Hand-over after the visit to a maker of small bench robot arms.

They sell from a catalogue to teaching labs, test labs and small workshops. They want an electric parallel gripper with two fingers and its controller inside, because their customers will not wire a separate box. They expect to take 800 a year.

**What it must do**
- Open to 35 mm and close fully, in no more than 0.6 s.
- Press with 50 N on each jaw and carry a 1 kg part.
- Bear 150 N along the fingers, and a sideways moment of 2.5 N m on a jaw's guide, since students bump into things.
- Run on 24 V DC, at no more than 20 W peak.

**What it must fit**
- Housing and fingers within 65 x 45 mm and 120 mm high. The cable entry, without the cable's own bend, may stand out by another 25 mm on one narrow side.
- At most 500 g, as the arms are small.
- Their mounting plates exist already: four M3 screws, with a 3 mm dowel midway up each screw column. The patterns are 44 x 17.6 mm on a wide side, 26.2 x 28.6 mm on a narrow side (width first, then height) and 48 x 16 mm on the end away from the fingers.
- Their shielded cable is 6.5 mm thick, with eight cores: supply, RS485, two inputs and two outputs.

**Where it works**
- Indoors, dry, with some bench dust. The housing round drive and electronics must reach IP40.
- Users must be able to take out and clean the moving jaw parts with hand tools, while the gripper stays on the arm.

**Money and our shop**
- It may cost us 380 euros to make, without the cable.
- We are a small milling and turning shop. There is no budget for moulds or dies on this job, and one fitter assembles everything.

## Design

**35 mm of stroke in a short housing**

Each jaw travels 17.5 mm and presses with 50 N at a fingertip that stands well above its guide. That lever decides the layout. If both jaws ran in one line, the permitted 65 mm less the 35 mm of stroke would leave two guides of 15 mm. With the tip 33 mm up, the tilting moment is 50 x 33 = 1,650 N mm. Over an effective 10 mm it presses each guide end with 165 N. So I put the jaws side by side, in two slots 18.5 mm apart. Each slider can then be 32 mm long, its end load falls to 1,650 / 21.3 = 77 N, and it stays wholly inside its slot at both ends of travel. The fingers reach back to the middle, and each foot passes beside the opposite blade with 0.5 mm to spare, so the tips can meet.

For the guides I weigh miniature ball rails against plain T-slots. Two carriages 17 mm wide with a 9.5 mm pinion between them take 43.5 mm of the 45 mm allowed, and the bought rails eat into 380 euros. I choose plain slots milled straight into the head: 7075 aluminium, hard anodised, with greased sliders of hardened stainless 420. The price is friction and a little play.

The 2.5 N m across a guide becomes a couple over 9.7 mm, about 260 N. The slot's lip is 3.5 mm thick and overhangs 3.25 mm. Spread along the slider, that gives 260 x 3.25 / (32 x 3.5² / 6) = 13 MPa, where 7075 yields at about 500. A 150 N pull on one finger acts 9.25 mm beside its guide and loads the near lip with 150 x 14.7 / 9.7 = 227 N, about as much.

**One motor for two jaws**

One pinion between two racks moves both jaws equally and needs no second motor. The alternative is a screw with left and right threads. With a 2 mm lead it would hold the part without power. But at about 43% efficiency it needs 134 x 2 / (2π x 0.43) = 99 N mm, twice what a 25 mm motor gives continuously. It would need a reduction as well, and an angle drive or belt to reach an upright motor. I take the racks, though nothing in them locks the jaws.

The pinion has module 0.5 and 16 teeth, so it rolls at 4 mm radius. An even count lets one slider design serve both sides. With a friction coefficient of 0.1, tilt adds 15 N to each jaw and the side push of teeth and blade about 2 N. Both racks together then need 2 x 67 x 4 = 536 N mm, or 0.54 N m.

The motor is a frameless 25 x 8 mm stator, rated 0.05 N m. A single planetary stage of about 5:1 would give under 0.25 N m. A bought two-stage reducer of 19:1 at 80% gives 0.05 x 19 x 0.8 = 0.76 N m, within its own 0.8 N m rating. At 750 degrees/s the pinion moves each jaw at 52 mm/s, and the rotor turns at 750 x 19 / 6 = 2,375 rpm, below the motor's 3,800.

Why frameless? Of the 120 mm allowed, 33.5 go to the fingers, 14 to the head, 3 to the wall under it and 7.5 to the cap with its wires, which leaves 62 mm for the drive. A housed motor with encoder, some 45 mm long, behind a 20 mm reducer does not fit. My own cup and flange bring reducer and motor to 48 mm. The cup slips over the flange and is screwed from the side, so the fitter can separate them again. The rotor runs in a 684 and an MR148 bearing, preloaded by a wave washer. The MR148 is 14 mm across and passes through the 15.6 mm stator bore with the rotor.

The pinion needs no bearing of its own, as the two racks push it from opposite sides. Its nose runs with 0.16 mm of play in the head and bears there only when one jaw alone is loaded. The pinion is case-hardened 16MnCr5, bonded on the reducer's flatted shaft.

Hitting a hard part at full speed is the worst moment for the gears. The controller therefore slows to 250 degrees/s for the last millimetre, which cuts the rotor's energy to a ninth. I estimate a peak of up to 1.05 N m in a 50 N grip, against the reducer's 1.1. That is too close for an estimate: the torque must be measured before release, and the creep slowed if need be. At the open end a pin under each slider meets a rubber bumper, and a hard stop follows 1.2 mm later.

**Housing and fingers without tooling**

Cap, body and head share one outline of 55 x 38 mm. Die casting needs a die. An extruded tube needs one too, and would lack the top wall that carries the reducer. So the body is milled from 6061 bar. Its room is 42 x 32 mm with 8 mm corners, which take a stout cutter and leave metal behind the M3 threads of the wide sides. The cap is milled from the same alloy.

The fingers are 7075. Each blade is 10.5 mm wide and at least 5.1 mm thick at its crank, where 50 N gives about 10 MPa. A groove, a dowel and two M2.5 screws hold it to the slider. The sideways load pulls each screw with 76 x 24.2 / 2.37 / 2 = 388 N, or 115 MPa. An A2-70 screw yields at 450; preloaded to half of that, 760 N, it keeps the foot from tipping, though one edge may lift slightly. Across its holes the foot sees 76 x 24.2 / (8.6 x 5² / 6) = 51 MPa.

**Wires past the motor**

The control board stands upright between motor and wall, on an aluminium holder that also takes heat from the motor bridge into the body. The cable enters opposite, through an M12 gland. Its cores run down beside the motor, cross under it through a printed nylon clip and plug into the board from below. No wire moves with the jaws. A magnet in the rotor's tail faces a sensor board under the motor, which serves commutation and position.

**Assembly and service**

The gland and the cable's cores go into the empty body first. Reducer, pinion and motor are built as one cartridge on the bench and enter from below. The pinion is 9.5 mm across and passes the 10 mm bore in the top wall. Four countersunk screws hold the cartridge from above. Board and holder follow, then plugs, clip and cap. The head is doweled on and screwed down through its own slots. The sliders are pushed in from both ends until the pinion draws them in together, then come stop pins and fingers. For cleaning, fingers and stop pins come off and the sliders draw out, with the body shut and still on the arm.

**Against the brief**

- Stroke: met, 35 mm, closing to zero.
- Closing time: to be tested. Travel and creep take 16.5 / 52 + 1 / 17.5 = 0.37 s; ramps, the brake's release and a slower creep come on top.
- 50 N a jaw: met by calculation, 0.54 N m needed and 0.76 available, along the whole stroke.
- 1 kg: met for dry parts held near their centre. At a friction coefficient of 0.2 the jaws hold 20 N against 9.8 N of weight, which leaves 10 m/s² for the arm's lift. Oily parts need shaped or padded fingers.
- 150 N and 2.5 N m: met by calculation in guide, finger and screws.
- 24 V: met. 20 W peak: met by a setting, and to be tested. A supply peak of 0.85 A would be 20.4 W, just over the limit, so the controller caps the supply at 0.8 A, or 24 x 0.8 = 19.2 W. The shaft takes up to 0.06 x 249 = 15 W of it, which leaves 4.2 W for losses and, later, the brake. If they need more, the ramps grow longer.
- Size: met without the brake, 55 x 38 x 108 mm; the gland stands out 19 mm.
- Mass: met on an estimate of 410 g, again before the brake.
- Mounting: met on both wide sides, one narrow side and the end. On the gland's side a plate needs an opening.
- Cable: not shown. The gland ends at 6.5 mm, with nothing left for tolerance, and the plugs are drawn for AWG 28 cores. The buyer must state the greatest thickness and the core size before I fix both.
- IP40: to be tested, and only for the closed body.
- Cleaning on the arm: met, provided that a plate on the narrow side ends below the slots, and that the brake is let go by hand, as it would lock the sliders.
- 800 a year: not shown. No piece needs a mould or die, but a timed build must tell whether one fitter manages four a day.
- Cost: not costed, and to be priced before release. Plain guides, one motor, and one design for both sliders and both fingers serve it; the brake adds to it.

Holding a part without power is missed: the model has no brake, so a part may drop when the 24 V is cut. Before release the gripper needs a tested brake that holds the grip without power and lets go by hand from outside. Whether it fits the 12 mm of height and 90 g still free must be worked out. As it adds to the rotor's energy, the last millimetre must then be run slower: with twice the inertia, at 250 / √2 = 177 degrees/s.

Homing opens the jaws and would drop a part that they still hold after a power-up. The controller therefore homes only on a command.

Some weak spots stay open. The slots have no wipers, and dust gets in; a wear trial must set the cleaning interval. The gripper must find its open stop after each power-up. A part met where none is expected is hit at full speed, which may overload the reducer. That needs a slip coupling, or the buyer's leave, not yet asked, to close on such parts at 250 degrees/s, in 1 s. With 0.035 mm of play left after anodising, a tip can lean about 0.13 mm to either side.

design.py (build123d, millimetres) builds the pieces and their assembly, and ends with product, the parts list, where each made piece names the folder of its shop programs. Its other words: bodies: what moves as one, the first standing still; joins: how the copies of a body hold; joints: a tree, each at 0 in the pose drawn; flexible: thin and springy; stops: copies that meet at the end of a range; couples: gears, screws, belts and cables; cables: drawn only; order: each copy with the way it comes from, and how far; show: about six seconds of the product at work; stands: false if it is held, hung or bolted down; mounted: what a wall, door or bench holds; carries: the load of its use; yearly: how many are made in a year; spec: the ratings, loads, sizes and flows of such a product; drives: what moves each axis; tools: tool points with their payload; unit: two parts of one bought reducer or screw. Part 1 of 2:

FILE: design.py
"""Electric parallel gripper: 35 mm stroke, 50 N a jaw, 24 V, with its controller built in."""
import math

from build123d import *


# Housing: cap, body and head share one outline
WIDTH, DEPTH, CORNER_R = 55, 38, 3
CAP_H, BODY_H, HEAD_H = 7.5, 53, 14
SEAM = 0.2  # chamfer on each side of a seam
LEAD = 0.3  # lead-in of bores, spigots and slots
EDGE_R = 1  # top edge of the head and lower edge of the cap

# Holes, by thread size
PITCH = {2: 0.4, 2.5: 0.45, 3: 0.5, 12: 1.5}
CLEARANCE = {2: 2.4, 2.5: 2.9}
COUNTERBORE = {2: 4.2, 2.5: 4.8}
DRILL_ANGLE = 118
PIN_D, PIN_OVER, PIN_SLIP = 2, 0.005, 0.02  # ISO 8734 m6 dowels: H7 where they stay, over size in the part that comes off
PIN_LEAD, REAM_STOCK, REAM_SHORT = 0.2, 0.1, 0.5  # a reamer leaves a step, on which the dowel stops

# Mounting faces: four M3, a hole and a slot for 3 mm ISO 8734 dowels
MOUNT_M, MOUNT_THREAD, MOUNT_DRILL = 3, 4.5, 5.5  # depths
LOCATOR_D, LOCATOR_SLOT, LOCATOR_DEPTH, LOCATOR_DRILL = 3, 4, 3.2, 3.7  # depths
MOUNT_CHAMFER = 0.15
WIDE_PATTERN = (44, 17.6)
NARROW_PATTERN = (26.2, 28.6)
BOTTOM_PATTERN = (48, 16)

# Grooves of the wide faces; the rear face repeats the front
GROOVE_W, GROOVE_DEPTH = 1, 0.3
PANEL_W = 20  # between the upright grooves
BRACKET_X, BRACKET_END = 14.5, 24
BRACKETS = ((-1, 28.5, 4), (1, 42, 1.5))  # side, height, corner radius

# Inside of the body and the cap
POCKET_W, POCKET_D, POCKET_R = 42, 32, 8
MOUTH_R, MOUTH_DEPTH = 4, 8  # the room's corners are opened round the sockets
TOP_WALL, REDUCER_WALL, REDUCER_PLAY = 5.5, 3, 0.4  # the reducer is let into the top wall, close under the pinion
CAP_FLOOR, LIP_H, LIP_T, LIP_PLAY = 2, 1.5, 1.2, 0.1
CASE_M, CAP_SCREW_L, HEAD_SCREW_L = 2.5, 10, 8  # screws of cap and head
CASE_THREAD, CASE_DRILL, CASE_SINK = 6.5, 8, 3
CAP_SCREWS = (47, 30)
HEAD_SCREW_X, HEAD_SINK_D, HEAD_SINK = (11, 18), 4.7, 2.8  # sunk in the stretch of each slot's floor that an open jaw leaves free
HEAD_DOWELS, DOWEL_L, DOWEL_OUT, DOWEL_HOLE = 40, 6, 2.5, 3

# Guides: floor and lips hold a slider in height, the two flanks of its neck hold it sideways, and its rack touches only the pinion
SLOT_Y = 9.25
SLOT_FLOOR, SLOT_W, SLOT_H, SLOT_NECK, LIP_BREAK = 5, 11.3, 5.5, 4.8, 0.5
GUIDE_PLAY = 0.06  # as milled; the hard anodising leaves 0.035
RACK_CLEAR, RACK_STRIP = 0.2, 1.2  # the strip that carries the teeth stands back from wall, floor and lip
SLIDER_L, SLIDER_H, NECK_R = 32, 11.3, 0.5
JAW_END = 27  # outer end of an open jaw, from the middle
DOWEL_X, STOP_X = 6.1, 9.4  # from the jaw's outer end, under the finger's foot

# Open stop: a pin that is screwed down onto a shoulder in the slider, and a bumper in the head
STOP_M, STOP_THREAD_L, STOP_COLLAR_D, STOP_PIN_D, STOP_PIN_OUT = 3, 3.8, 2.35, 2, 4.5
STOP_SINK, STOP_THREAD, STOP_DRILL, STOP_PIN_PLAY = 0.3, 5, 6.5, 0.05  # depths from the top of the neck
STOP_SLOT_W, STOP_SLOT_DEPTH = 0.5, 0.9  # for a screwdriver
STOP_GROOVE_W, OVERTRAVEL, CLOSED_SPARE = 2.6, 1.2, 0.5  # the groove's ends are the hard stops
BUMPER_D, BUMPER_T, BUMPER_PLAY, BUMPER_POCKET = 6, 3, 0.4, 3.2  # 70 Shore A; the pair takes 35 mJ within the overtravel, three times the rotor's energy at full speed

# Finger
BLADE_W, FINGER_H = 10.5, 32.7
ROOT_T, TIP_T, CRANK = 8.5, 5, 4.5
KNEE_Z, CRANK_ANGLE, KNEE_R = 13, 33, 5
COVE_X, COVE_Z, COVE_R = 6.8, 12.7, 4.5  # the hollow under the grip face: its deepest point and its radius
TIP_R, BLADE_CHAMFER = 2.2, 0.3
FOOT_L, FOOT_W, FOOT_H = 16, 7, 6.5
FOOT_GROOVE, FOOT_PLAY = 1.5, 0.05
FINGER_M, FINGER_SCREW_L, FINGER_SCREW_PITCH = 2.5, 10, 10
FINGER_HOLE, FINGER_THREAD, FINGER_DRILL = 2.7, 6, 7.5

# Rack and pinion
MODULE, TEETH, SHIFT, PRESSURE_ANGLE, BACKLASH = 0.5, 16, 0.5, 20, 0.03
RACK_GAPS, RACK_SPARE = 17, 3  # tooth gaps in all, and beyond the pinion of an open jaw: the last runs out at the slider's end
PINION_FACE, TOOTH_LEAD, HUB_D, HUB_H = 5.2, 0.5, 7, 4.4
PINION_POCKET_D, PINION_POCKET_H = 10.2, 10.7
STEADY_D, STEADY_H, STEADY_PLAY, STEADY_DEPTH = 6, 2.3, 0.16, 13  # the pinion's nose runs free in the head, and bears there only when one jaw alone is loaded

# Shielded ball bearings of the rotor: bore, outside, width, outside of the inner ring
FRONT_BEARING = (4, 9, 4, 5.6)  # 684
REAR_BEARING = (8, 14, 4, 9.8)  # MR148; it passes through the stator
JOURNAL_OVER, RING_PLAY = 0.005, 0.02  # k5 journals; the outer rings slide
WAVE_OD, WAVE_ID, WAVE_T, WAVE_HIGH = 13.6, 11.2, 0.2, 0.9  # 1.5 high when free, 15 N as fitted

# Planetary reducer, 22 mm frame
RATIO, REDUCER_EFFICIENCY = 19, 0.8
REDUCER_D, REDUCER_L, REDUCER_PCD = 22, 20, 17
BOSS_D, BOSS_H, PILOT_D, PILOT_H, PILOT_PLAY = 10, 2, 12, 1.5, 0.02
OUTPUT_D, OUTPUT_FLAT, OUTPUT_L, OUTPUT_CUT = 4, 3.5, 15, 11
INPUT_D, INPUT_FLAT, INPUT_L, KEY_PLAY = 3, 2.5, 6, 0.02
REDUCER_M, REDUCER_SCREW_L, REDUCER_THREAD = 2.5, 6, 4.5
SUNK_HEAD_D, SUNK_BELOW = 5.6, 0.15  # ISO 10642
REAR_ANGLES = (0, 90, 180, 270)  # its threads for the motor
RING_D, FRONT_COVER, REAR_COVER, SUN_D, SUN_L, CARRIER_T = 19, 5.5, 4.5, 5, 9.5, 3

# Frameless motor: a flange on the reducer, and a housing that slips onto the flange and is screwed to it from outside
STATOR_D, STATOR_BORE, STACK_L, STATOR_SLOTS, END_TURNS, STATOR_RIM = 25, 15.6, 8, 12, 2.5, 1.3
ROTOR_D, ROTOR_BORE, ROTOR_L, ROTOR_POLES = 15, 9, 9, 14
MOTOR_TORQUE, MOTOR_PEAK = 0.05, 0.06  # N m at 0.83 A, and at the current loop's limit of 1 A
GLUE_GAP = 0.03
MOTOR_D, FLANGE_T, FLANGE_RIM, FLANGE_PLAY, FRONT_LIP_D = 28, 5, 1, 0.02, 7.6
SMALL_M, MOTOR_SCREW_L, MOTOR_SINK = 2, 5, 3.1
SIDE_ANGLES, SIDE_HOLE, SIDE_THREAD, SIDE_DRILL, FLAT_DEPTH, FLAT_L = (45, 135, 225, 315), 2.2, 4.4, 5.6, 0.2, 4.5  # screws of the housing, and the flats under their heads
HOUSING_L, HOUSING_FLOOR, STATOR_SEAT, WINDING_ROOM_D = 27, 8, 11.5, 23.6  # heights from the rear face
SEAT_LIP, SEAT_LIP_D, SENSOR_ROOM_D = 0.8, 11.2, 16
NOTCH_W, NOTCH_H, NOTCH_FROM, NOTCH_R, NOTCH_ANGLE = 5, 8.5, 9, 1.75, 135  # way of the motor leads
COLLAR_D, COLLAR_H, SHOULDER_D, TAIL, NOSE_CUT, NOSE_LEAD = 11, 1.5, 5.4, 1.5, 4.5, 0.5
MAGNET_D, MAGNET_H = 6, 2.5

# Boards, their plugs (Molex Pico-Clasp, 1 mm pitch) and the thermal pad
BOARD_T, BOARD_HOLE, BOARD_SCREW_L, BOARD_THREAD, BOARD_DRILL = 1, 2.2, 4, 3.7, 4.4
CONTROL_W, CONTROL_H, CONTROL_R, CONTROL_X, CONTROL_Z = 28, 46.5, 1, 15, CAP_H  # its plugs stand out of the body's open end
CONTROL_HOLES, CONTROL_HOLES_Y = (17, 11), 15.5
ENCODER_D, ENCODER_PCD, ENCODER_ANGLES, CLIP_ANGLES = 27, 21.6, (180, 315), (90, 270)
PAD_W, PAD_H, PAD_T, PAD_R = 5, 10, 1.5, 1  # squeezed by a quarter on the bridge
WAY_PITCH, SOCKET_L, SOCKET_H, SOCKET_MOUTH, SOCKET_DEEP, PLUG_OUT = 1, 5.35, 3.2, 3.475, 4, 2
MAIN_WAYS, ENCODER_WAYS, MOTOR_WAYS, PLUG_GRIP = 8, 5, 3, 0.02
MAIN_X, ENCODER_X, MOTOR_X, SOCKET_Y = 7.8, -2.5, -10.3, 3.3  # on the control board
SENSOR_SOCKET_X = 5.5  # on the encoder board
WIRE_D, WIRE_R, WIRE_PITCH, WIRE_Z = 0.8, 2.5, 0.85, 4.6  # AWG 28: diameter, bend radius, pitch and height of the run through the clip
CLIP_W, CLIP_T, CLIP_SPAN, CLIP_DEEP, CLIP_R = 4.4, 1, 14.8, 4.4, 0.5  # keeps the wires under the motor, away from the cap's spigot

# Holder of the control board; it leaves the body downward, with the board on it
HOLDER_W, HOLDER_T, HOLDER_TOP, HOLDER_EDGE, STAND_D, STAND_H = 21.2, 2.2, 23.1, 0.5, 4, 2.3
TAB_W, TAB_T, TAB_R, TAB_PLAY, TAB_SCREWS, TAB_SCREW_X = 12, 2, 2.5, 0.15, 6.4, 23.6
RECESS_X = 26  # takes the tab, as deep as the body's mouth

# Cable gland, M12 x 1.5 to EN 60423, and the cable
GLAND_M, GLAND_THREAD, GLAND_AF, GLAND_HEX, GLAND_NECK, GLAND_SEAL = 12, 6, 14, 4.6, 12, 9.1
GLAND_H, GLAND_NUT_D, GLAND_Z = 19, 14.5, 34.8
CABLE_D, CABLE_R, CABLE_OUT, CABLE_DROP = 6.5, 12.5, 33.2, 17.7

# Worked out from the above
HEAD_Z = CAP_H + BODY_H
REDUCER_Z = HEAD_Z - REDUCER_WALL
MOTOR_Z = REDUCER_Z - REDUCER_L
HOUSING_Z = MOTOR_Z - FLANGE_RIM - HOUSING_L
SIDE_Z = MOTOR_Z - (FLANGE_RIM + FLANGE_T) / 2
SHAFT_Z = HOUSING_Z + HOUSING_FLOOR - REAR_BEARING[2] - TAIL
STACK_Z = HOUSING_Z + STATOR_SEAT
ROTOR_Z = STACK_Z + (STACK_L - ROTOR_L) / 2
PINION_Z = REDUCER_Z + OUTPUT_L - OUTPUT_CUT - LEAD  # its lead-in sits on the end of the shaft's flat
SLIDER_Z = HEAD_Z + SLOT_FLOOR + GUIDE_PLAY / 2
FINGER_Z = SLIDER_Z + SLIDER_H - FOOT_GROOVE
SLIDER_W, SLIDER_BASE, SLIDER_NECK = SLOT_W - 2 * RACK_CLEAR, SLOT_H - GUIDE_PLAY, SLOT_NECK - GUIDE_PLAY
TRAVEL = JAW_END - CRANK - TIP_T
FINGER_SCREWS = [(FOOT_L + side * FINGER_SCREW_PITCH) / 2 for side in (-1, 1)]  # from the jaw's outer end
STOP_SHOULDER = SLIDER_H - STOP_DRILL
STOP_L = STOP_DRILL - STOP_SINK  # above its shoulder
BUMPER_X = STOP_X - JAW_END - (STOP_PIN_D + BUMPER_D) / 2
GROOVE_START = STOP_X - JAW_END - STOP_PIN_D / 2 - OVERTRAVEL
GROOVE_END = STOP_X - JAW_END + TRAVEL + STOP_PIN_D / 2 + CLOSED_SPARE
PITCH_R = MODULE * TEETH / 2
TIP_CIRCLE = PITCH_R + MODULE * (1 + SHIFT)
RACK_LINE = PITCH_R + MODULE * SHIFT - SLOT_Y  # the rack's pitch line, from the slider's middle
RACK_PITCH = math.pi * MODULE
RACK_START = JAW_END - (RACK_GAPS - 1 - RACK_SPARE) * RACK_PITCH
PINION_L = HUB_H + PINION_FACE + STEADY_H
PINION_TURN = math.degrees(TRAVEL / PITCH_R)
HOLDER_BACK = BOARD_T + STAND_H + HOLDER_T
HOLDER_LOW = CAP_H + MOUTH_DEPTH - TAB_T - CONTROL_Z
TAB_END = RECESS_X - TAB_PLAY - CONTROL_X
SEAT_LIP_Z = HOUSING_FLOOR - REAR_BEARING[2] - WAVE_HIGH
SHAFT_STEPS = (  # diameter, and where it ends above the rear end
    (REAR_BEARING[0] + JOURNAL_OVER, TAIL + REAR_BEARING[2]),
    (ROTOR_BORE - GLUE_GAP, ROTOR_Z + ROTOR_L - SHAFT_Z),
    (COLLAR_D, ROTOR_Z + ROTOR_L + COLLAR_H - SHAFT_Z),
    (SHOULDER_D, MOTOR_Z - FRONT_BEARING[2] - SHAFT_Z),
    (FRONT_BEARING[0] + JOURNAL_OVER, MOTOR_Z - SHAFT_Z),
    (INPUT_D - KEY_PLAY, MOTOR_Z + INPUT_L - SHAFT_Z),
)
UP = (Align.CENTER, Align.CENTER, Align.MIN)
DOWN = (Align.CENTER, Align.CENTER, Align.MAX)


def corners(pattern):
    return [(sx * pattern[0] / 2, sy * pattern[1] / 2) for sx, sy in ((-1, -1), (1, -1), (1, 1), (-1, 1))]


def on_circle(diameter, angles=(45, 135, 225, 315)):
    return [(diameter / 2 * math.cos(math.radians(a)), diameter / 2 * math.sin(math.radians(a))) for a in angles]


def both_jaws(*along):
    """Places in the rear slot, and their twins in the front slot."""
    return [(side * x, side * SLOT_Y) for side in (1, -1) for x in along]


def underside(z=0, x=0, y=0):
    """A plane whose holes run upward."""
    return Plane((x, y, z), x_dir=(1, 0, 0), z_dir=(0, 0, -1))


def round_the_motor(radius, z):
    """The places of the housing's screws; Z of each points outward."""
    return [Rot(0, 0, a) * Location((radius, 0, z), (0, 90, 0)) for a in SIDE_ANGLES]


def drill_point(d):
    return d / 2 / math.tan(math.radians(DRILL_ANGLE / 2))


def turned(*profile):
    """A solid of revolution about Z through (radius, z) points."""
    with BuildPart() as solid:
        with BuildSketch(Plane.XZ):
            Polygon(*profile, align=None)
        revolve(axis=Axis.Z)
    return solid.part


def tapped_hole(m, thread, drill):
    """A blind thread at its major diameter, over its tap drill."""
    core = m - PITCH[m]
    return turned((0, 0), (m / 2, 0), (m / 2, -thread), (core / 2, -thread), (core / 2, -drill), (0, -drill - drill_point(core)))


def reamed_hole(d, depth):
    """A blind dowel hole with a lead-in, over its flat pilot hole."""
    pilot = PIN_D / 2 - REAM_STOCK
    return turned((0, 0), (d / 2 + PIN_LEAD, 0), (d / 2, -PIN_LEAD), (d / 2, -depth), (pilot, -depth), (pilot, -depth - REAM_SHORT), (0, -depth - REAM_SHORT))


def mounting_face(pattern):
    """What a mounting face takes away: four threads, a dowel hole on the left and a dowel slot on the right."""
    thread = tapped_hole(MOUNT_M, MOUNT_THREAD, MOUNT_DRILL)
    with BuildPart() as holes:
        with Locations(*corners(pattern)):
            add(thread)
        with Locations((-pattern[0] / 2, 0)):
            Cylinder(LOCATOR_D / 2, LOCATOR_DRILL, align=DOWN)
        with BuildSketch():
            with Locations((pattern[0] / 2, 0)):
                SlotOverall(LOCATOR_SLOT, LOCATOR_D)
        extrude(amount=-LOCATOR_DEPTH)
        with BuildSketch(Plane.XY.offset(-MOUNT_CHAMFER)):  # chamfers of the six mouths
            with Locations(*corners(pattern)):
                Circle(MOUNT_M / 2)
            with Locations((-pattern[0] / 2, 0)):
                Circle(LOCATOR_D / 2)
            with Locations((pattern[0] / 2, 0)):
                SlotOverall(LOCATOR_SLOT, LOCATOR_D)
        extrude(amount=MOUNT_CHAMFER, taper=-45)
    return holes.part


def face_grooves():
    """The two upright grooves of a wide face, and the brackets round its hole columns."""
    with BuildSketch() as grooves:
        with GridLocations(PANEL_W, 0, 2, 1):
            Rectangle(GROOVE_W, BODY_H)
        for side, height, radius in BRACKETS:
            with BuildLine():
                FilletPolyline((side * BRACKET_END, height / 2), (side * BRACKET_X, height / 2), (side * BRACKET_X, -height / 2), (side * BRACKET_END, -height / 2), radius=radius)
                offset(amount=GROOVE_W / 2)
            make_face()
    return grooves.sketch


def side_planes(half, turn):
    """Two opposite upright faces of the body, at its mid-height."""
    return [Plane(Rot(0, 0, a) * Location((0, -half, BODY_H / 2), (90, 0, 0))) for a in (turn, turn + 180)]


def make_body():
    wide, narrow, grooves = mounting_face(WIDE_PATTERN), mounting_face(NARROW_PATTERN), face_grooves()
    cap_thread, tab_thread = tapped_hole(CASE_M, CASE_THREAD, CASE_DRILL), tapped_hole(SMALL_M, BOARD_THREAD, BOARD_DRILL)
    dowel = reamed_hole(PIN_D, DOWEL_L - DOWEL_OUT)
    ceiling, seat, room = BODY_H - TOP_WALL, BODY_H - REDUCER_WALL, (REDUCER_D + REDUCER_PLAY) / 2
    pilot = turned((0, ceiling), (room + LEAD, ceiling), (room, ceiling + LEAD), (room, seat), (BOSS_D / 2 + LEAD, seat), (BOSS_D / 2, seat + LEAD), (BOSS_D / 2, BODY_H), (0, BODY_H))
    with BuildPart() as body:
        with BuildSketch():
            RectangleRounded(WIDTH, DEPTH, CORNER_R)
        extrude(amount=BODY_H)
        chamfer(body.edges().filter_by(Plane.XY), SEAM)
        with BuildSketch():  # room of the drive and the boards
            RectangleRounded(POCKET_W, POCKET_D, POCKET_R)
        extrude(amount=ceiling, mode=Mode.SUBTRACT)
        with BuildSketch():  # its mouth
            RectangleRounded(POCKET_W, POCKET_D, MOUTH_R)
        extrude(amount=MOUTH_DEPTH, mode=Mode.SUBTRACT)
        chamfer(body.faces().sort_by(Axis.Z)[0].inner_wires()[0].edges(), LEAD)
        with BuildSketch():  # seat of the board holder
            with Locations((-RECESS_X, 0)):
                RectangleRounded(TAB_W, TAB_W + 2 * TAB_PLAY, TAB_R + TAB_PLAY, align=(Align.MIN, Align.CENTER))
        extrude(amount=MOUTH_DEPTH, mode=Mode.SUBTRACT)
        with Locations(underside(MOUTH_DEPTH, -TAB_SCREW_X)):
            with GridLocations(0, TAB_SCREWS, 1, 2):
                add(tab_thread, mode=Mode.SUBTRACT)
        add(pilot, mode=Mode.SUBTRACT)  # seats and centres the reducer, and lets the pinion through
        with Locations(Plane.XY.offset(BODY_H)):
            with Locations(*on_circle(REDUCER_PCD)):
                CounterSinkHole(CLEARANCE[REDUCER_M] / 2, SUNK_HEAD_D / 2 + SUNK_BELOW, REDUCER_WALL, 90)
            with Locations(*both_jaws(*HEAD_SCREW_X)):
                Hole(CASE_M / 2, TOP_WALL)  # tapped through
            with GridLocations(HEAD_DOWELS, 0, 2, 1):
                add(dowel, mode=Mode.SUBTRACT)
        with Locations(underside()):
            with Locations(*corners(CAP_SCREWS)):
                add(cap_thread, mode=Mode.SUBTRACT)
        with Locations(*side_planes(DEPTH / 2, 0)):
            add(wide, mode=Mode.SUBTRACT)
        with BuildSketch(*side_planes(DEPTH / 2, 0)):
            add(grooves)
        extrude(amount=-GROOVE_DEPTH, mode=Mode.SUBTRACT)
        with Locations(*side_planes(WIDTH / 2, 90)):
            add(narrow, mode=Mode.SUBTRACT)
        with Locations(Plane((WIDTH / 2, 0, GLAND_Z - CAP_H), z_dir=(1, 0, 0))):
            Hole(GLAND_M / 2, WIDTH / 2)  # M12 x 1.5 for the gland
    return body.part


def t_slot_outline(grow=0):
    """The section of a T-slot, from the left of its mouth round to the right."""
    half = [(SLOT_NECK / 2 + grow, HEAD_H + 1), (SLOT_NECK / 2 + grow, SLOT_FLOOR + SLOT_H + grow), (SLOT_W / 2 + grow, SLOT_FLOOR + SLOT_H + grow), (SLOT_W / 2 + grow, SLOT_FLOOR - grow)]
    return [(-y, z) for y, z in half] + half[::-1]


def t_slot():
    """A T-slot along X, with a lead-in at each end."""
    with BuildPart() as slot:
        for x, grow in ((-WIDTH / 2, LEAD), (LEAD - WIDTH / 2, 0), (WIDTH / 2 - LEAD, 0), (WIDTH / 2, LEAD)):
            with BuildSketch(Plane.YZ.offset(x)):
                Polygon(*t_slot_outline(grow), align=None)
        loft(ruled=True)
        with BuildSketch(Plane.YZ):  # the lips' lower edges are broken to clear the slider's fillets
            with Locations((0, SLOT_FLOOR + SLOT_H)):
                Trapezoid(SLOT_NECK + 2 * LIP_BREAK, LIP_BREAK, 45, align=(Align.CENTER, Align.MIN))
        extrude(amount=WIDTH / 2, both=True)
    return slot.part


def make_guide_head():
    slot, dowel = t_slot(), reamed_hole(PIN_D + PIN_SLIP, DOWEL_HOLE)
    room, steady = PINION_POCKET_D / 2, STEADY_D / 2
    pocket = turned((0, 0), (room + LEAD, 0), (room, LEAD), (room, PINION_POCKET_H), (steady + PIN_LEAD, PINION_POCKET_H), (steady, PINION_POCKET_H + PIN_LEAD), (steady, STEADY_DEPTH), (0, STEADY_DEPTH))
    with BuildPart() as head:
        with BuildSketch():
            RectangleRounded(WIDTH, DEPTH, CORNER_R)
        extrude(amount=HEAD_H)
        fillet(head.edges().group_by(Axis.Z)[-1], EDGE_R)
        chamfer(head.edges().group_by(Axis.Z)[0], SEAM)
        with GridLocations(0, 2 * SLOT_Y, 1, 2):
            add(slot, mode=Mode.SUBTRACT)
        add(pocket, mode=Mode.SUBTRACT)  # room of the pinion, which opens into both slots, and the steady of its nose
        with BuildSketch():  # grooves of the stop pins; the body closes them below
            with Locations(*both_jaws((GROOVE_START + GROOVE_END) / 2)):
                SlotOverall(GROOVE_END - GROOVE_START, STOP_GROOVE_W)
        extrude(amount=SLOT_FLOOR, mode=Mode.SUBTRACT)
        with Locations(*both_jaws(BUMPER_X + BUMPER_PLAY / 2)):  # each bumper is shut in under its hard stop, and bears on the back of its pocket
            Cylinder((BUMPER_D + BUMPER_PLAY) / 2, BUMPER_POCKET, align=UP, mode=Mode.SUBTRACT)
        with Locations(Plane.XY.offset(SLOT_FLOOR)):
            with Locations(*both_jaws(*HEAD_SCREW_X)):  # screws and key pass through the slots' necks
                Cylinder(HEAD_SINK_D / 2, HEAD_SINK, align=DOWN, mode=Mode.SUBTRACT)
                Cylinder(CLEARANCE[CASE_M] / 2, SLOT_FLOOR, align=DOWN, mode=Mode.SUBTRACT)
        with Locations(underside()):
            with GridLocations(HEAD_DOWELS, 0, 2, 1):
                add(dowel, mode=Mode.SUBTRACT)
    return head.part


def make_bottom_cap():
    mounting = mounting_face(BOTTOM_PATTERN)
    with BuildPart() as cap:
        with BuildSketch():
            RectangleRounded(WIDTH, DEPTH, CORNER_R)
        extrude(amount=CAP_H)
        chamfer(cap.edges().group_by(Axis.Z)[-1], SEAM)
        fillet(cap.edges().group_by(Axis.Z)[0], EDGE_R)
        with BuildSketch(Plane.XY.offset(CAP_H)):  # spigot
            RectangleRounded(POCKET_W - LIP_PLAY, POCKET_D - LIP_PLAY, MOUTH_R - LIP_PLAY / 2)
        extrude(amount=LIP_H)
        chamfer(cap.edges().group_by(Axis.Z)[-1], LEAD)
        with BuildSketch(Plane.XY.offset(CAP_FLOOR)):  # room of the encoder and the wires
            RectangleRounded(POCKET_W - 2 * LIP_T, POCKET_D - 2 * LIP_T, MOUTH_R - LIP_T)
        extrude(amount=CAP_H + LIP_H, mode=Mode.SUBTRACT)
        with Locations(underside()):
            add(mounting, mode=Mode.SUBTRACT)
            with Locations(*corners(CAP_SCREWS)):
                CounterBoreHole(CLEARANCE[CASE_M] / 2, COUNTERBORE[CASE_M] / 2, CASE_SINK, CAP_H)
    return cap.part


def slider_section():
    with BuildSketch() as section:
        Rectangle(SLIDER_W, SLIDER_BASE, align=(Align.CENTER, Align.MIN))
        Rectangle(SLIDER_NECK, SLIDER_H, align=(Align.CENTER, Align.MIN))
        fillet(section.vertices().group_by(Axis.Y)[1].sort_by(Axis.X)[1:3], NECK_R)
    return section.sketch


def make_slider():
    """X runs inward from the outer end; the rack is cut into the flank at -Y."""
    section, thread, dowel = slider_section(), tapped_hole(FINGER_M, FINGER_THREAD, FINGER_DRILL), reamed_hole(PIN_D, DOWEL_L - DOWEL_OUT)
    lean, gap = math.tan(math.radians(PRESSURE_ANGLE)), RACK_PITCH / 4 + BACKLASH / 2
    with BuildPart() as slider:
        with BuildSketch(Plane.YZ):
            add(section)
        extrude(amount=SLIDER_L)
        chamfer(slider.edges().filter_by(Plane.YZ), LEAD)
        with BuildSketch(Plane.YZ):  # the teeth stand clear of floor and lip
            with Locations((-SLIDER_W / 2, 0), (-SLIDER_W / 2, SLIDER_BASE)):
                Rectangle(2 * RACK_STRIP, 2 * RACK_CLEAR)
        extrude(amount=SLIDER_L, mode=Mode.SUBTRACT)
        with BuildSketch():  # rack
            with Locations(*[(RACK_START + k * RACK_PITCH, RACK_LINE) for k in range(RACK_GAPS)]):
                Polygon((-gap - MODULE * lean, -MODULE), (gap + MODULE * lean, -MODULE), (gap - 1.25 * MODULE * lean, 1.25 * MODULE), (1.25 * MODULE * lean - gap, 1.25 * MODULE), align=None)
        extrude(amount=SLIDER_BASE, mode=Mode.SUBTRACT)
        with Locations(*[(x, 0, SLIDER_H) for x in FINGER_SCREWS]):
            add(thread, mode=Mode.SUBTRACT)
        with Locations((DOWEL_X, 0, SLIDER_H)):
            add(dowel, mode=Mode.SUBTRACT)
        with Locations((STOP_X, 0, SLIDER_H)):  # thread, shoulder and guide of the stop pin
            CounterBoreHole((STOP_M - PITCH[STOP_M]) / 2, STOP_M / 2, STOP_THREAD, STOP_DRILL)
            Hole((STOP_PIN_D + STOP_PIN_PLAY) / 2)
    return slider.part


def make_stop_pin():
    """A slotted, headless screw with a long pin; Z = 0 is its shoulder."""
    with BuildPart() as pin:
        with Locations((0, 0, STOP_L)):
            Cylinder(STOP_M / 2, STOP_THREAD_L, align=DOWN)
        chamfer(pin.edges().filter_by(GeomType.CIRCLE), LEAD)
        Cylinder(STOP_COLLAR_D / 2, STOP_L, align=UP)
        Cylinder(STOP_PIN_D / 2, STOP_SHOULDER + STOP_PIN_OUT, align=DOWN)
        chamfer(pin.edges().group_by(Axis.Z)[0], LEAD)
        with Locations((0, 0, STOP_L)):
            Box(STOP_SLOT_W, STOP_M, STOP_SLOT_DEPTH, align=DOWN, mode=Mode.SUBTRACT)
    return pin.part


def blade_profile():
    """The finger seen from the side: X inward from its outer face, Y upward."""
    slant, grip = math.radians(CRANK_ANGLE), CRANK + TIP_T
    cove_top = (COVE_X + COVE_R * (1 - math.cos(slant)), COVE_Z + COVE_R * math.sin(slant))
    cove_foot = (ROOT_T, COVE_Z - math.sqrt(COVE_R ** 2 - (COVE_X + COVE_R - ROOT_T) ** 2))
    knees = [(grip, cove_top[1] + (grip - cove_top[0]) / math.tan(slant)), (CRANK, KNEE_Z + CRANK / math.tan(slant)), (0, KNEE_Z)]
    with BuildSketch() as profile:
        with BuildLine():
            Polyline(cove_top, knees[0], (grip, FINGER_H), (CRANK, FINGER_H), knees[1], knees[2], (0, 0), (ROOT_T, 0), cove_foot)
            ThreePointArc(cove_foot, (COVE_X, COVE_Z), cove_top)
        make_face()
        fillet([profile.vertices().sort_by_distance((*knee, 0))[0] for knee in knees], KNEE_R)
    return profile.sketch


def finger_foot():
    """The foot, and the web from it to the blade."""
    with BuildPart() as foot:
        with BuildSketch():
            with Locations((0, SLOT_Y)):
                Rectangle(FOOT_L, FOOT_W, align=(Align.MIN, Align.CENTER))
            Rectangle(ROOT_T, SLOT_Y, align=(Align.MIN, Align.MIN))
        extrude(amount=FOOT_H)
        side, ends = foot.edges().group_by(Axis.Y)[-1].sort_by(Axis.Z), foot.edges().filter_by(Axis.Y).group_by(Axis.Z)[-1].sort_by(Axis.X)
        chamfer([*side[1:], ends[0], ends[-1]], BLADE_CHAMFER)
    return foot.part


def make_finger():
    """X runs inward from the outer face; the blade is centred on Y = 0 and the foot lies at +Y."""
    profile, foot, dowel = blade_profile(), finger_foot(), reamed_hole(PIN_D + PIN_SLIP, DOWEL_HOLE)
    with BuildPart() as finger:
        with BuildSketch(Plane.XZ):
            add(profile)
        extrude(amount=BLADE_W / 2, both=True)
        fillet(finger.edges().filter_by(Axis.X).group_by(Axis.Z)[-1], TIP_R)
        chamfer(finger.edges().filter_by(Axis.Y).group_by(Axis.Z)[-1], BLADE_CHAMFER)  # runs on round the tip and down both sides
        add(foot)
        with Locations((FOOT_L / 2, SLOT_Y, 0)):
            Box(FOOT_L, SLIDER_NECK + FOOT_PLAY, FOOT_GROOVE, align=UP, mode=Mode.SUBTRACT)  # sits on the slider's neck
        with Locations(*[(x, SLOT_Y) for x in FINGER_SCREWS]):
            Hole(FINGER_HOLE / 2)
        with Locations(underside(FOOT_GROOVE, DOWEL_X, SLOT_Y)):
            add(dowel, mode=Mode.SUBTRACT)
    return finger.part


def d_section(d, over_flat):
    """A round with one flat, at +X."""
    with BuildSketch() as section:
        Circle(d / 2)
        with Locations((over_flat - d / 2, 0)):
            Rectangle(d, d, align=(Align.MIN, Align.CENTER), mode=Mode.SUBTRACT)
    return section.sketch


def pinion_tooth():
    """One involute tooth along +X, down to the axis."""
    angle = math.radians(PRESSURE_ANGLE)
    base = PITCH_R * math.cos(angle)
    half = (RACK_PITCH / 2 + 2 * SHIFT * MODULE * math.tan(angle) - BACKLASH) / (2 * PITCH_R) + math.tan(angle) - angle
    flank = []
    for k in range(6):
        roll = math.sqrt((TIP_CIRCLE / base) ** 2 - 1) * k / 5
        radius, turn = base * math.hypot(1, roll), half - roll + math.atan(roll)
        flank.append((radius * math.cos(turn), radius * math.sin(turn)))
    other = [(x, -y) for x, y in flank]
    with BuildSketch() as tooth:
        with BuildLine():
            Spline(*flank)
            Spline(*other)
            ThreePointArc(flank[-1], (TIP_CIRCLE, 0), other[-1])
            Polyline(flank[0], (0, 0), other[0])
        make_face()
    return tooth.sketch


def make_pinion():
    """Z = 0 is the hub's end."""
    top, tooth, bore = HUB_H + PINION_FACE, pinion_tooth(), d_section(OUTPUT_D + GLUE_GAP, OUTPUT_FLAT + GLUE_GAP)
    lead_in = turned((TIP_CIRCLE - TOOTH_LEAD, top), (TIP_CIRCLE + TOOTH_LEAD, top), (TIP_CIRCLE + TOOTH_LEAD, top - 2 * TOOTH_LEAD))
    with BuildPart() as pinion:
        Cylinder(HUB_D / 2, HUB_H, align=UP)
        Cylinder((STEADY_D - STEADY_PLAY) / 2, PINION_L, align=UP)
        chamfer(pinion.edges().group_by(Axis.Z)[-1], LEAD)
        with BuildSketch(Plane.XY.offset(HUB_H)):
            Circle(TIP_CIRCLE - 2.25 * MODULE)
            with PolarLocations(0, TEETH):
                add(tooth)
        extrude(amount=PINION_FACE)
        add(lead_in, mode=Mode.SUBTRACT)
        with BuildSketch():  # the flat drives, and retaining compound fills the gap
            add(bore)
        extrude(amount=PINION_L, mode=Mode.SUBTRACT)
        Cone(OUTPUT_D / 2 + LEAD, 0, OUTPUT_D / 2 + LEAD, align=UP, mode=Mode.SUBTRACT)
    return pinion.part


def make_motor_flange():
    """Z = 0 is the face against the reducer."""
    spigot, bearing, pilot = (STATOR_D + GLUE_GAP - FLANGE_PLAY) / 2, (FRONT_BEARING[1] + RING_PLAY) / 2, (PILOT_D - PILOT_PLAY) / 2
    thread = tapped_hole(SMALL_M, SIDE_THREAD, SIDE_DRILL)
    with BuildPart() as flange:
        with BuildSketch(Plane.XZ):
            Polygon((bearing + LEAD, -FLANGE_T), (bearing, LEAD - FLANGE_T), (bearing, 0), (FRONT_LIP_D / 2, 0), (FRONT_LIP_D / 2, PILOT_H), (pilot - LEAD, PILOT_H), (pilot, PILOT_H - LEAD), (pilot, 0),
                    (MOTOR_D / 2, 0), (MOTOR_D / 2, -FLANGE_RIM), (spigot, -FLANGE_RIM), (spigot, LEAD - FLANGE_T), (spigot - LEAD, -FLANGE_T), align=None)
        revolve(axis=Axis.Z)
        with Locations(underside(-FLANGE_T)):
            with Locations(*on_circle(REDUCER_PCD, REAR_ANGLES)):
                CounterBoreHole(CLEARANCE[SMALL_M] / 2, COUNTERBORE[SMALL_M] / 2, MOTOR_SINK, FLANGE_T)
        with Locations(*round_the_motor(spigot, SIDE_Z - MOTOR_Z)):
            add(thread, mode=Mode.SUBTRACT)
    return flange.part


def lead_notch():
    with BuildSketch() as notch:
        with PolarLocations(NOTCH_FROM, 1, NOTCH_ANGLE):
            RectangleRounded(MOTOR_D / 2, NOTCH_W, NOTCH_R, align=(Align.MIN, Align.CENTER))
    return notch.sketch


def make_motor_housing():
    """A cup that holds the stator and seats the rear bearing; Z = 0 is the face that carries the encoder board."""
    stator, bearing, lip = (STATOR_D + GLUE_GAP) / 2, (REAR_BEARING[1] + RING_PLAY) / 2, SEAT_LIP_Z - SEAT_LIP
    notch, thread = lead_notch(), tapped_hole(SMALL_M, BOARD_THREAD, BOARD_DRILL)
    with BuildPart() as housing:
        with BuildSketch(Plane.XZ):
            Polygon((SENSOR_ROOM_D / 2, 0), (MOTOR_D / 2, 0), (MOTOR_D / 2, HOUSING_L), (stator + LEAD, HOUSING_L), (stator, HOUSING_L - LEAD), (stator, STATOR_SEAT),
                    (WINDING_ROOM_D / 2, STATOR_SEAT), (WINDING_ROOM_D / 2, HOUSING_FLOOR), (bearing + LEAD, HOUSING_FLOOR), (bearing, HOUSING_FLOOR - LEAD),
                    (bearing, SEAT_LIP_Z), (SEAT_LIP_D / 2, SEAT_LIP_Z), (SEAT_LIP_D / 2, lip), (SENSOR_ROOM_D / 2, lip), align=None)
        revolve(axis=Axis.Z)
        with BuildSketch():
            add(notch)
        extrude(amount=NOTCH_H, mode=Mode.SUBTRACT)
        with Locations(*round_the_motor(MOTOR_D / 2 - FLAT_DEPTH, HOUSING_L - FLAT_L / 2)):
            Box(FLAT_L, MOTOR_D / 2, 2 * FLAT_DEPTH, align=UP, mode=Mode.SUBTRACT)
        with Locations(*round_the_motor(MOTOR_D / 2, SIDE_Z - HOUSING_Z)):
            Cylinder(SIDE_HOLE / 2, MOTOR_D / 4, align=DOWN, mode=Mode.SUBTRACT)
        with Locations(underside()):
            with Locations(*[(x, -y) for x, y in on_circle(ENCODER_PCD, ENCODER_ANGLES + CLIP_ANGLES)]):
                add(thread, mode=Mode.SUBTRACT)
    return housing.part


def make_rotor_shaft():
    """Z = 0 is the rear end, which holds the encoder magnet."""
    length, flat = SHAFT_STEPS[-1][1], INPUT_FLAT - INPUT_D / 2 - KEY_PLAY
    with BuildPart() as shaft:
        for d, start, end in ((d, start, end) for (d, end), (_, start) in zip(SHAFT_STEPS, ((0, 0), *SHAFT_STEPS))):
            with Locations((0, 0, start)):
                Cylinder(d / 2, end - start, align=UP)
        rims = shaft.edges().filter_by(GeomType.CIRCLE)
        ends = ((SHAFT_STEPS[0][0], 0), SHAFT_STEPS[4], SHAFT_STEPS[5])
        chamfer([e for e in rims if any(abs(e.radius - d / 2) + abs(e.arc_center.Z - z) < 0.001 for d, z in ends)], LEAD)
        Cylinder((MAGNET_D + GLUE_GAP) / 2, MAGNET_H, align=UP, mode=Mode.SUBTRACT)
        with BuildSketch(Plane.XZ):  # the flat that drives the sun gear, with its lead-in
            Polygon((flat, length - NOSE_CUT), (INPUT_D, length - NOSE_CUT), (INPUT_D, length), (flat - NOSE_LEAD, length), (flat, length - NOSE_LEAD), align=None)
        extrude(amount=INPUT_D, both=True, mode=Mode.SUBTRACT)
    return shaft.part


def control_holes():
    return [(x, y + CONTROL_HOLES_Y) for x, y in corners(CONTROL_HOLES)]


def make_board_holder():
    """In the control board's coordinates: the stands bear on its top side, and the tab points away from it."""
    with BuildPart() as holder:
        with BuildSketch(Plane.XY.offset(HOLDER_BACK)):
            with Locations((0, HOLDER_LOW)):
                Rectangle(HOLDER_W, HOLDER_TOP - HOLDER_LOW, align=(Align.CENTER, Align.MIN))
        extrude(amount=-HOLDER_T)
        chamfer(holder.edges().filter_by(Axis.Y).group_by(Axis.Z)[-1], HOLDER_EDGE)  # clears the body's round corners
        with BuildSketch(Plane.XZ.offset(-HOLDER_LOW)) as tab:
            with Locations((0, HOLDER_BACK)):
                Rectangle(TAB_W, TAB_END - HOLDER_BACK, align=(Align.CENTER, Align.MIN))
            fillet(tab.vertices().group_by(Axis.Y)[-1], TAB_R)
            with Locations((0, TAB_SCREW_X - CONTROL_X)):
                with GridLocations(TAB_SCREWS, 0, 2, 1):
                    Circle(CLEARANCE[SMALL_M] / 2, mode=Mode.SUBTRACT)
        extrude(amount=-TAB_T)
        with Locations(*[(x, y, BOARD_T) for x, y in control_holes()]):
            Cylinder(STAND_D / 2, STAND_H, align=UP)
            Cylinder(SMALL_M / 2, STAND_H + HOLDER_T, align=UP, mode=Mode.SUBTRACT)  # tapped through
    return holder.part


def make_control_board():
    """Y = 0 is the lower edge, with the sockets."""
    with BuildPart() as board:
        with BuildSketch():
            RectangleRounded(CONTROL_W, CONTROL_H, CONTROL_R, align=(Align.CENTER, Align.MIN))
            with Locations(*control_holes()):
                Circle(BOARD_HOLE / 2, mode=Mode.SUBTRACT)
        extrude(amount=BOARD_T)
    return board.part


def make_encoder_board():
    notch = lead_notch()
    with BuildPart() as board:
        with BuildSketch():
            Circle(ENCODER_D / 2)
            add(notch, mode=Mode.SUBTRACT)
            with Locations(*on_circle(ENCODER_PCD, ENCODER_ANGLES + CLIP_ANGLES)):
                Circle(BOARD_HOLE / 2, mode=Mode.SUBTRACT)
        extrude(amount=BOARD_T)
    return board.part


def make_wire_clip():
    """A bridge under the encoder board; Z = 0 is the face of its feet."""
    with BuildPart() as clip:
        with BuildSketch():
            SlotCenterToCenter(ENCODER_PCD, CLIP_W, rotation=90)
            with Locations(*on_circle(ENCODER_PCD, CLIP_ANGLES)):
                Circle(CLEARANCE[SMALL_M] / 2, mode=Mode.SUBTRACT)
        extrude(amount=-CLIP_T)
        with BuildSketch(Plane.YZ) as bridge:
            Rectangle(CLIP_SPAN + 2 * CLIP_T, CLIP_DEEP + CLIP_T, align=(Align.CENTER, Align.MAX))
            fillet(bridge.vertices().group_by(Axis.Y)[0], CLIP_R + CLIP_T)
        extrude(amount=CLIP_W / 2, both=True)
        with BuildSketch(Plane.YZ):
            RectangleRounded(CLIP_SPAN, 2 * CLIP_DEEP, CLIP_R)
        extrude(amount=CLIP_W / 2, both=True, mode=Mode.SUBTRACT)
    return clip.part


def make_thermal_pad():
    with BuildPart() as pad:
        with BuildSketch():
            RectangleRounded(PAD_W, PAD_H, PAD_R)
        extrude(amount=PAD_T)
    return pad.part


def make_bumper():
    with BuildPart() as bumper:
        Cylinder(BUMPER_D / 2, BUMPER_T, align=UP)
    return bumper.part


# Bought parts

def make_reducer_case():
    """Z = 0 is the front face."""
    with BuildPart() as case:
        Cylinder(REDUCER_D / 2, REDUCER_L, align=DOWN)
        Cylinder((BOSS_D - PILOT_PLAY) / 2, BOSS_H, align=UP)
        chamfer(case.edges().group_by(Axis.Z)[-1] + case.edges().group_by(Axis.Z)[0], LEAD)
        with Locations((0, 0, -FRONT_COVER)):
            Cylinder(RING_D / 2, REDUCER_L - FRONT_COVER - REAR_COVER, align=DOWN, mode=Mode.SUBTRACT)  # ring gear
        Hole(OUTPUT_D / 2 + 0.03)
        with Locations(*on_circle(REDUCER_PCD)):
            Cylinder(REDUCER_M / 2, REDUCER_THREAD, align=DOWN, mode=Mode.SUBTRACT)
        with Locations(underside(-REDUCER_L)):
            CounterBoreHole(SUN_D / 2 + 0.03, PILOT_D / 2, PILOT_H + 0.2, REAR_COVER)
            with Locations(*on_circle(REDUCER_PCD, REAR_ANGLES)):
                Hole(SMALL_M / 2, REAR_COVER - 0.5)
    return case.part


def make_reducer_output():
    """Shaft, planet carrier and planets."""
    flat, low = d_section(OUTPUT_D, OUTPUT_FLAT), FRONT_COVER + 0.1 + CARRIER_T
    with BuildPart() as output:
        with Locations((0, 0, -low)):
            Cylinder(OUTPUT_D / 2, low + OUTPUT_L - OUTPUT_CUT, align=UP)
            Cylinder(RING_D / 2 - 1, CARRIER_T, align=UP)
            with PolarLocations((RING_D + SUN_D) / 4, 3):
                Cylinder((RING_D - SUN_D) / 4 - 0.1, REDUCER_L - REAR_COVER - low - 0.1, align=DOWN)
        with BuildSketch(Plane.XY.offset(OUTPUT_L)):
            add(flat)
        extrude(amount=-OUTPUT_CUT)
        chamfer(output.edges().group_by(Axis.Z)[-1], LEAD)
    return output.part


def make_reducer_sun():
    """Z = 0 is its rear end, with the flatted bore for the motor's shaft."""
    bore = d_section(INPUT_D, INPUT_FLAT)
    with BuildPart() as sun:
        Cylinder(SUN_D / 2, SUN_L, align=UP)
        with BuildSketch():
            add(bore)
        extrude(amount=NOSE_CUT, mode=Mode.SUBTRACT)
        Cone(INPUT_D / 2 + LEAD, 0, INPUT_D / 2 + LEAD, align=UP, mode=Mode.SUBTRACT)  # lead-in
    return sun.part


def make_stator_stack():
    with BuildPart() as stack:
        with BuildSketch():
            Circle(STATOR_D / 2)
            Circle(STATOR_BORE / 2, mode=Mode.SUBTRACT)
            with PolarLocations(STATOR_BORE / 2, STATOR_SLOTS):
                Rectangle(1.6, 0.8, mode=Mode.SUBTRACT)  # slot mouths
        extrude(amount=STACK_L)
        chamfer(stack.edges().filter_by(GeomType.CIRCLE).group_by(SortBy.RADIUS)[-1], 0.2)
    return stack.part


def make_stator_windings():
    """The end turns on both faces of the stack."""
    with BuildPart() as windings:
        with Locations((0, 0, -END_TURNS), (0, 0, STACK_L)):
            Cylinder(STATOR_D / 2 - STATOR_RIM, END_TURNS, align=UP)
        Hole(STATOR_BORE / 2 + 0.9)
        ends = windings.edges().filter_by(GeomType.CIRCLE).group_by(Axis.Z)
        chamfer(ends[0] + ends[-1], 0.6)
        with Locations((0, 0, -END_TURNS), (0, 0, STACK_L + END_TURNS)):
            with PolarLocations((STATOR_D + STATOR_BORE) / 4, STATOR_SLOTS):
                Box(STATOR_D - STATOR_BORE, 0.5, 1.5 * END_TURNS, mode=Mode.SUBTRACT)  # between the coils
    return windings.part


def make_magnet_ring():
    with BuildPart() as ring:
        with BuildSketch():
            Circle(ROTOR_D / 2)
            Circle(ROTOR_BORE / 2, mode=Mode.SUBTRACT)
            with PolarLocations(ROTOR_D / 2, ROTOR_POLES):
                Rectangle(3, 0.4, mode=Mode.SUBTRACT)  # between the magnets
        extrude(amount=ROTOR_L)
        chamfer(ring.edges().filter_by(GeomType.CIRCLE).group_by(SortBy.RADIUS)[0], LEAD)
    return ring.part


def make_inner_ring(bearing):
    bore, _, wide, shoulder = bearing
    with BuildPart() as ring:
        Cylinder(shoulder / 2, wide, align=UP)
        Hole(bore / 2)
        chamfer(ring.edges().filter_by(GeomType.CIRCLE).group_by(SortBy.RADIUS)[0], 0.2)
        with Locations((0, 0, wide / 2)):
            Torus(shoulder / 2 + 0.3, 0.63, mode=Mode.SUBTRACT)  # raceway
    return ring.part


def make_outer_ring(bearing):
    """With the row of balls, and the shields, which stand back from the ring's faces."""
    bore, outside, wide, shoulder = bearing
    with BuildPart() as ring:
        Cylinder(outside / 2, wide, align=UP)
        chamfer(ring.edges().filter_by(GeomType.CIRCLE), 0.2)
        Hole(shoulder / 2 + 0.05)
        with Locations((0, 0, 0), (0, 0, wide)):
            Hole((outside - shoulder + bore) / 2, 0.2)
        with Locations((0, 0, wide / 2)):
            Torus(shoulder / 2 + 0.3, 0.6)
    return ring.part


def make_wave_washer():
    wave, turns = (WAVE_HIGH - WAVE_T) / 2, [math.radians(10 * k) for k in range(36)]
    rims = [Edge.make_spline([(d / 2 * math.cos(a), d / 2 * math.sin(a), wave + wave * math.cos(3 * a)) for a in turns], periodic=True) for d in (WAVE_ID, WAVE_OD)]
    with BuildPart() as washer:
        extrude(Face.make_surface_from_curves(*rims), amount=WAVE_T, dir=(0, 0, 1))
    return washer.part


def make_pin(d, length):
    with BuildPart() as pin:
        Cylinder(d / 2, length, align=UP)
        chamfer(pin.edges().filter_by(GeomType.CIRCLE), 0.2)
    return pin.part


def make_cap_screw(m, length):
    """ISO 4762; Z = 0 is the face under the head."""
    head, key = {2: (3.8, 1.5), 2.5: (4.5, 2)}[m]
    with BuildPart() as screw:
        Cylinder(head / 2, m, align=UP)
        Cylinder(m / 2, length, align=DOWN)
        chamfer(screw.edges().group_by(Axis.Z)[-1] + screw.edges().group_by(Axis.Z)[0], 0.1 * m)
        with BuildSketch(Plane.XY.offset(m)):
            RegularPolygon(key / 2, 6, major_radius=False)
        extrude(amount=-0.55 * m, mode=Mode.SUBTRACT)
    return screw.part


def make_sunk_screw():
    """ISO 10642 M2.5; Z = 0 is the top of its head."""
    with BuildPart() as screw:
        Cylinder(REDUCER_M / 2, REDUCER_SCREW_L, align=DOWN)
        chamfer(screw.edges().group_by(Axis.Z)[0], 0.1 * REDUCER_M)
        Cone(REDUCER_M / 2, SUNK_HEAD_D / 2, (SUNK_HEAD_D - REDUCER_M) / 2, align=DOWN)
        with BuildSketch():
            RegularPolygon(0.75, 6, major_radius=False)
        extrude(amount=-1.1, mode=Mode.SUBTRACT)
    return screw.part


def plug_section(ways, play=0):
    """The keyed section of a plug's nose, across X and Z."""
    with BuildSketch() as section:
        with Locations((0, SOCKET_H / 2)):
            Rectangle(ways * WAY_PITCH + 0.4 + play, SOCKET_H - 1 + play)
        with Locations((0, SOCKET_H / 2 - 0.4)):
            Rectangle(ways * WAY_PITCH + 1 + play, 0.6 + play)  # ribs, off the middle
    return section.sketch


def make_socket(ways):
    """Side entry; it stands on Z = 0 with its mouth toward -Y."""
    mouth = plug_section(ways, -PLUG_GRIP)
    with BuildPart() as socket:
        with Locations((0, -SOCKET_MOUTH, 0)):
            Box(ways * WAY_PITCH + 2, SOCKET_L, SOCKET_H, align=(Align.CENTER, Align.MIN, Align.MIN))
        with BuildSketch(Plane.XZ.offset(SOCKET_MOUTH)):
            add(mouth)
        extrude(amount=-SOCKET_DEEP, mode=Mode.SUBTRACT)
        with Locations((0, SOCKET_L - SOCKET_MOUTH, 0)):
            with GridLocations(WAY_PITCH, 0, ways, 1):
                Box(0.2, 0.7, 0.3, align=(Align.CENTER, Align.MIN, Align.MIN))  # solder tails
    return socket.part

def make_plug(ways):
    """As it sits in its socket."""
    nose = plug_section(ways)
    with BuildPart() as plug:
        with Locations((0, -SOCKET_MOUTH, SOCKET_H / 2)):
            Box(ways * WAY_PITCH + 1, PLUG_OUT, SOCKET_H - 0.1, align=(Align.CENTER, Align.MAX, Align.CENTER))
        with BuildSketch(Plane.XZ.offset(SOCKET_MOUTH)):
            add(nose)
        extrude(amount=-SOCKET_DEEP)
    return plug.part


def make_gland_body():
    """Z = 0 is the wall's outer face."""
    with BuildPart() as body:
        Cylinder(GLAND_M / 2, GLAND_THREAD, align=DOWN)
        chamfer(body.edges().group_by(Axis.Z)[0], 0.7)
        with BuildSketch():
            RegularPolygon(GLAND_AF / 2, 6, major_radius=False)
        extrude(amount=GLAND_HEX)
        Cylinder(GLAND_NECK / 2, 0.66 * GLAND_H, align=UP)
        Hole(CABLE_D / 2 + 0.4)
        with Locations((0, 0, GLAND_HEX)):
            Cylinder(GLAND_SEAL / 2, GLAND_H, align=UP, mode=Mode.SUBTRACT)
    return body.part


def make_gland_seal():
    with BuildPart() as seal:
        with BuildSketch(Plane.XZ):
            Polygon((CABLE_D / 2, GLAND_HEX), (GLAND_SEAL / 2, GLAND_HEX), (GLAND_SEAL / 2, 0.7 * GLAND_H), (CABLE_D / 2 + 0.7, 0.93 * GLAND_H), (CABLE_D / 2, 0.93 * GLAND_H), align=None)
        revolve(axis=Axis.Z)
    return seal.part


def make_gland_nut():
    low, mouth = GLAND_HEX + 1, CABLE_D / 2 + 0.7
    inside = turned((0, low), (GLAND_NECK / 2, low), (GLAND_NECK / 2, 0.7 * GLAND_H), (GLAND_SEAL / 2, 0.7 * GLAND_H), (mouth, 0.93 * GLAND_H), (mouth, GLAND_H), (0, GLAND_H))
    with BuildPart() as nut:
        with Locations((0, 0, low)):
            Cylinder(GLAND_NUT_D / 2, GLAND_H - low, align=UP)
        fillet(nut.edges().group_by(Axis.Z)[-1], 0.6)
        with BuildSketch(Plane.XY.offset(low)):
            RegularPolygon(GLAND_NUT_D / 2 + 0.25, 6, major_radius=False)
        extrude(amount=GLAND_HEX)
        add(inside, mode=Mode.SUBTRACT)
    return nut.part


# Places
JAWS = (Location(), Rot(0, 0, 180))
FLIPPED = Rot(180, 0, 0)
CONTROL = Plane((-CONTROL_X, 0, CONTROL_Z), x_dir=(0, -1, 0), z_dir=(-1, 0, 0)).location
GLAND = Plane((WIDTH / 2, 0, GLAND_Z), x_dir=(0, 1, 0), z_dir=(1, 0, 0)).location
MAIN_SOCKET, ENCODER_SOCKET, MOTOR_SOCKET = (CONTROL * Location((x, SOCKET_Y, BOARD_T)) for x in (MAIN_X, ENCODER_X, MOTOR_X))
SENSOR_SOCKET = Plane((SENSOR_SOCKET_X, -ENCODER_X, HOUSING_Z - BOARD_T), x_dir=(0, -1, 0), z_dir=(0, 0, -1)).location

if __name__ == "__main__":
    slider, finger, bumper = make_slider(), make_finger(), make_bumper()
    dowel, stop_pin, reducer_screw = make_pin(PIN_D + PIN_OVER, DOWEL_L), make_stop_pin(), make_sunk_screw()
    cap_screw, head_screw, finger_screw = make_cap_screw(CASE_M, CAP_SCREW_L), make_cap_screw(CASE_M, HEAD_SCREW_L), make_cap_screw(FINGER_M, FINGER_SCREW_L)
    motor_screw, board_screw = make_cap_screw(SMALL_M, MOTOR_SCREW_L), make_cap_screw(SMALL_M, BOARD_SCREW_L)
    encoder_socket, encoder_plug = make_socket(ENCODER_WAYS), make_plug(ENCODER_WAYS)
    assembly = Compound(children=[
        Location((0, 0, CAP_H)) * make_body(),  # Body-1
        Location((0, 0, HEAD_Z)) * make_guide_head(),  # Guide head-1
        Location((0, 0, 0)) * make_bottom_cap(),  # Bottom cap-1
        *[jaw * Location((-JAW_END, SLOT_Y, SLIDER_Z)) * slider for jaw in JAWS],  # Slider
        *[jaw * Location((-JAW_END, 0, FINGER_Z)) * finger for jaw in JAWS],  # Finger
        *[jaw * Location((x - JAW_END, SLOT_Y, FINGER_Z + FOOT_H)) * finger_screw for jaw in JAWS for x in FINGER_SCREWS],  # Finger screw
        *[jaw * Location((DOWEL_X - JAW_END, SLOT_Y, SLIDER_Z + SLIDER_H + DOWEL_OUT - DOWEL_L)) * dowel for jaw in JAWS],  # Finger dowel
        *[jaw * Location((STOP_X - JAW_END, SLOT_Y, SLIDER_Z + STOP_SHOULDER)) * stop_pin for jaw in JAWS],  # Stop pin
        *[jaw * Location((BUMPER_X, SLOT_Y, HEAD_Z + BUMPER_POCKET - BUMPER_T)) * bumper for jaw in JAWS],  # Bumper
        *[jaw * Location((HEAD_DOWELS / 2, 0, HEAD_Z + DOWEL_OUT - DOWEL_L)) * dowel for jaw in JAWS],  # Head dowel
        *[Location((x, y, HEAD_Z + SLOT_FLOOR - HEAD_SINK)) * head_screw for x, y in both_jaws(*HEAD_SCREW_X)],  # Head screw
        *[Location((x, y, CASE_SINK)) * FLIPPED * cap_screw for x, y in corners(CAP_SCREWS)],  # Cap screw
        Location((0, 0, PINION_Z)) * make_pinion(),  # Pinion-1
        Location((0, 0, REDUCER_Z)) * make_reducer_case(),  # Reducer case-1
        Location((0, 0, REDUCER_Z)) * make_reducer_output(),  # Reducer output-1
        Location((0, 0, MOTOR_Z + PILOT_H + LEAD)) * make_reducer_sun(),  # Reducer sun-1
        *[Location((x, y, HEAD_Z - SUNK_BELOW)) * reducer_screw for x, y in on_circle(REDUCER_PCD)],  # Reducer screw
        Location((0, 0, MOTOR_Z)) * make_motor_flange(),  # Motor flange-1
        *[Location((x, y, MOTOR_Z - FLANGE_T + MOTOR_SINK)) * FLIPPED * motor_screw for x, y in on_circle(REDUCER_PCD, REAR_ANGLES)],  # Motor screw
        Location((0, 0, HOUSING_Z)) * make_motor_housing(),  # Motor housing-1
        *[place * motor_screw for place in round_the_motor(MOTOR_D / 2 - FLAT_DEPTH, SIDE_Z)],  # Housing screw
        Location((0, 0, STACK_Z)) * make_stator_stack(),  # Stator stack-1
        Location((0, 0, STACK_Z)) * make_stator_windings(),  # Stator windings-1
        Location((0, 0, ROTOR_Z)) * make_magnet_ring(),  # Magnet ring-1
        Location((0, 0, SHAFT_Z)) * make_rotor_shaft(),  # Rotor shaft-1
        Location((0, 0, SHAFT_Z)) * make_pin(MAGNET_D, MAGNET_H),  # Encoder magnet-1
        Location((0, 0, MOTOR_Z - FRONT_BEARING[2])) * make_inner_ring(FRONT_BEARING),  # Front bearing inner-1
        Location((0, 0, MOTOR_Z - FRONT_BEARING[2])) * make_outer_ring(FRONT_BEARING),  # Front bearing outer-1
        Location((0, 0, SHAFT_Z + TAIL)) * make_inner_ring(REAR_BEARING),  # Rear bearing inner-1
        Location((0, 0, SHAFT_Z + TAIL)) * make_outer_ring(REAR_BEARING),  # Rear bearing outer-1
        Location((0, 0, HOUSING_Z + SEAT_LIP_Z)) * make_wave_washer(),  # Wave washer-1
        Location((0, 0, HOUSING_Z - BOARD_T)) * make_encoder_board(),  # Encoder board-1
        *[Location((x, y, HOUSING_Z - BOARD_T)) * FLIPPED * board_screw for x, y in on_circle(ENCODER_PCD, ENCODER_ANGLES)],  # Encoder screw
        Location((0, 0, HOUSING_Z - BOARD_T)) * make_wire_clip(),  # Wire clip-1
        *[Location((x, y, HOUSING_Z - BOARD_T - CLIP_T)) * FLIPPED * motor_screw for x, y in on_circle(ENCODER_PCD, CLIP_ANGLES)],  # Clip screw
        CONTROL * make_control_board(),  # Control board-1
        CONTROL * make_board_holder(),  # Board holder-1
        CONTROL * Location((0, CONTROL_HOLES_Y, BOARD_T + STAND_H - PAD_T)) * make_thermal_pad(),  # Thermal pad-1
        *[CONTROL * Location((x, y, 0)) * FLIPPED * board_screw for x, y in control_holes()],  # Board screw
        *[Location((-TAB_SCREW_X, side * TAB_SCREWS / 2, CONTROL_Z + HOLDER_LOW)) * FLIPPED * motor_screw for side in (-1, 1)],  # Holder screw
        MAIN_SOCKET * make_socket(MAIN_WAYS),  # Main socket-1
        MAIN_SOCKET * make_plug(MAIN_WAYS),  # Main plug-1
        MOTOR_SOCKET * make_socket(MOTOR_WAYS),  # Motor socket-1
        MOTOR_SOCKET * make_plug(MOTOR_WAYS),  # Motor plug-1
        *[place * encoder_socket for place in (ENCODER_SOCKET, SENSOR_SOCKET)],  # Encoder socket
        *[place * encoder_plug for place in (ENCODER_SOCKET, SENSOR_SOCKET)],  # Encoder plug
        GLAND * make_gland_body(),  # Gland body-1
        GLAND * make_gland_seal(),  # Gland seal-1
        GLAND * make_gland_nut(),  # Gland nut-1
    ])
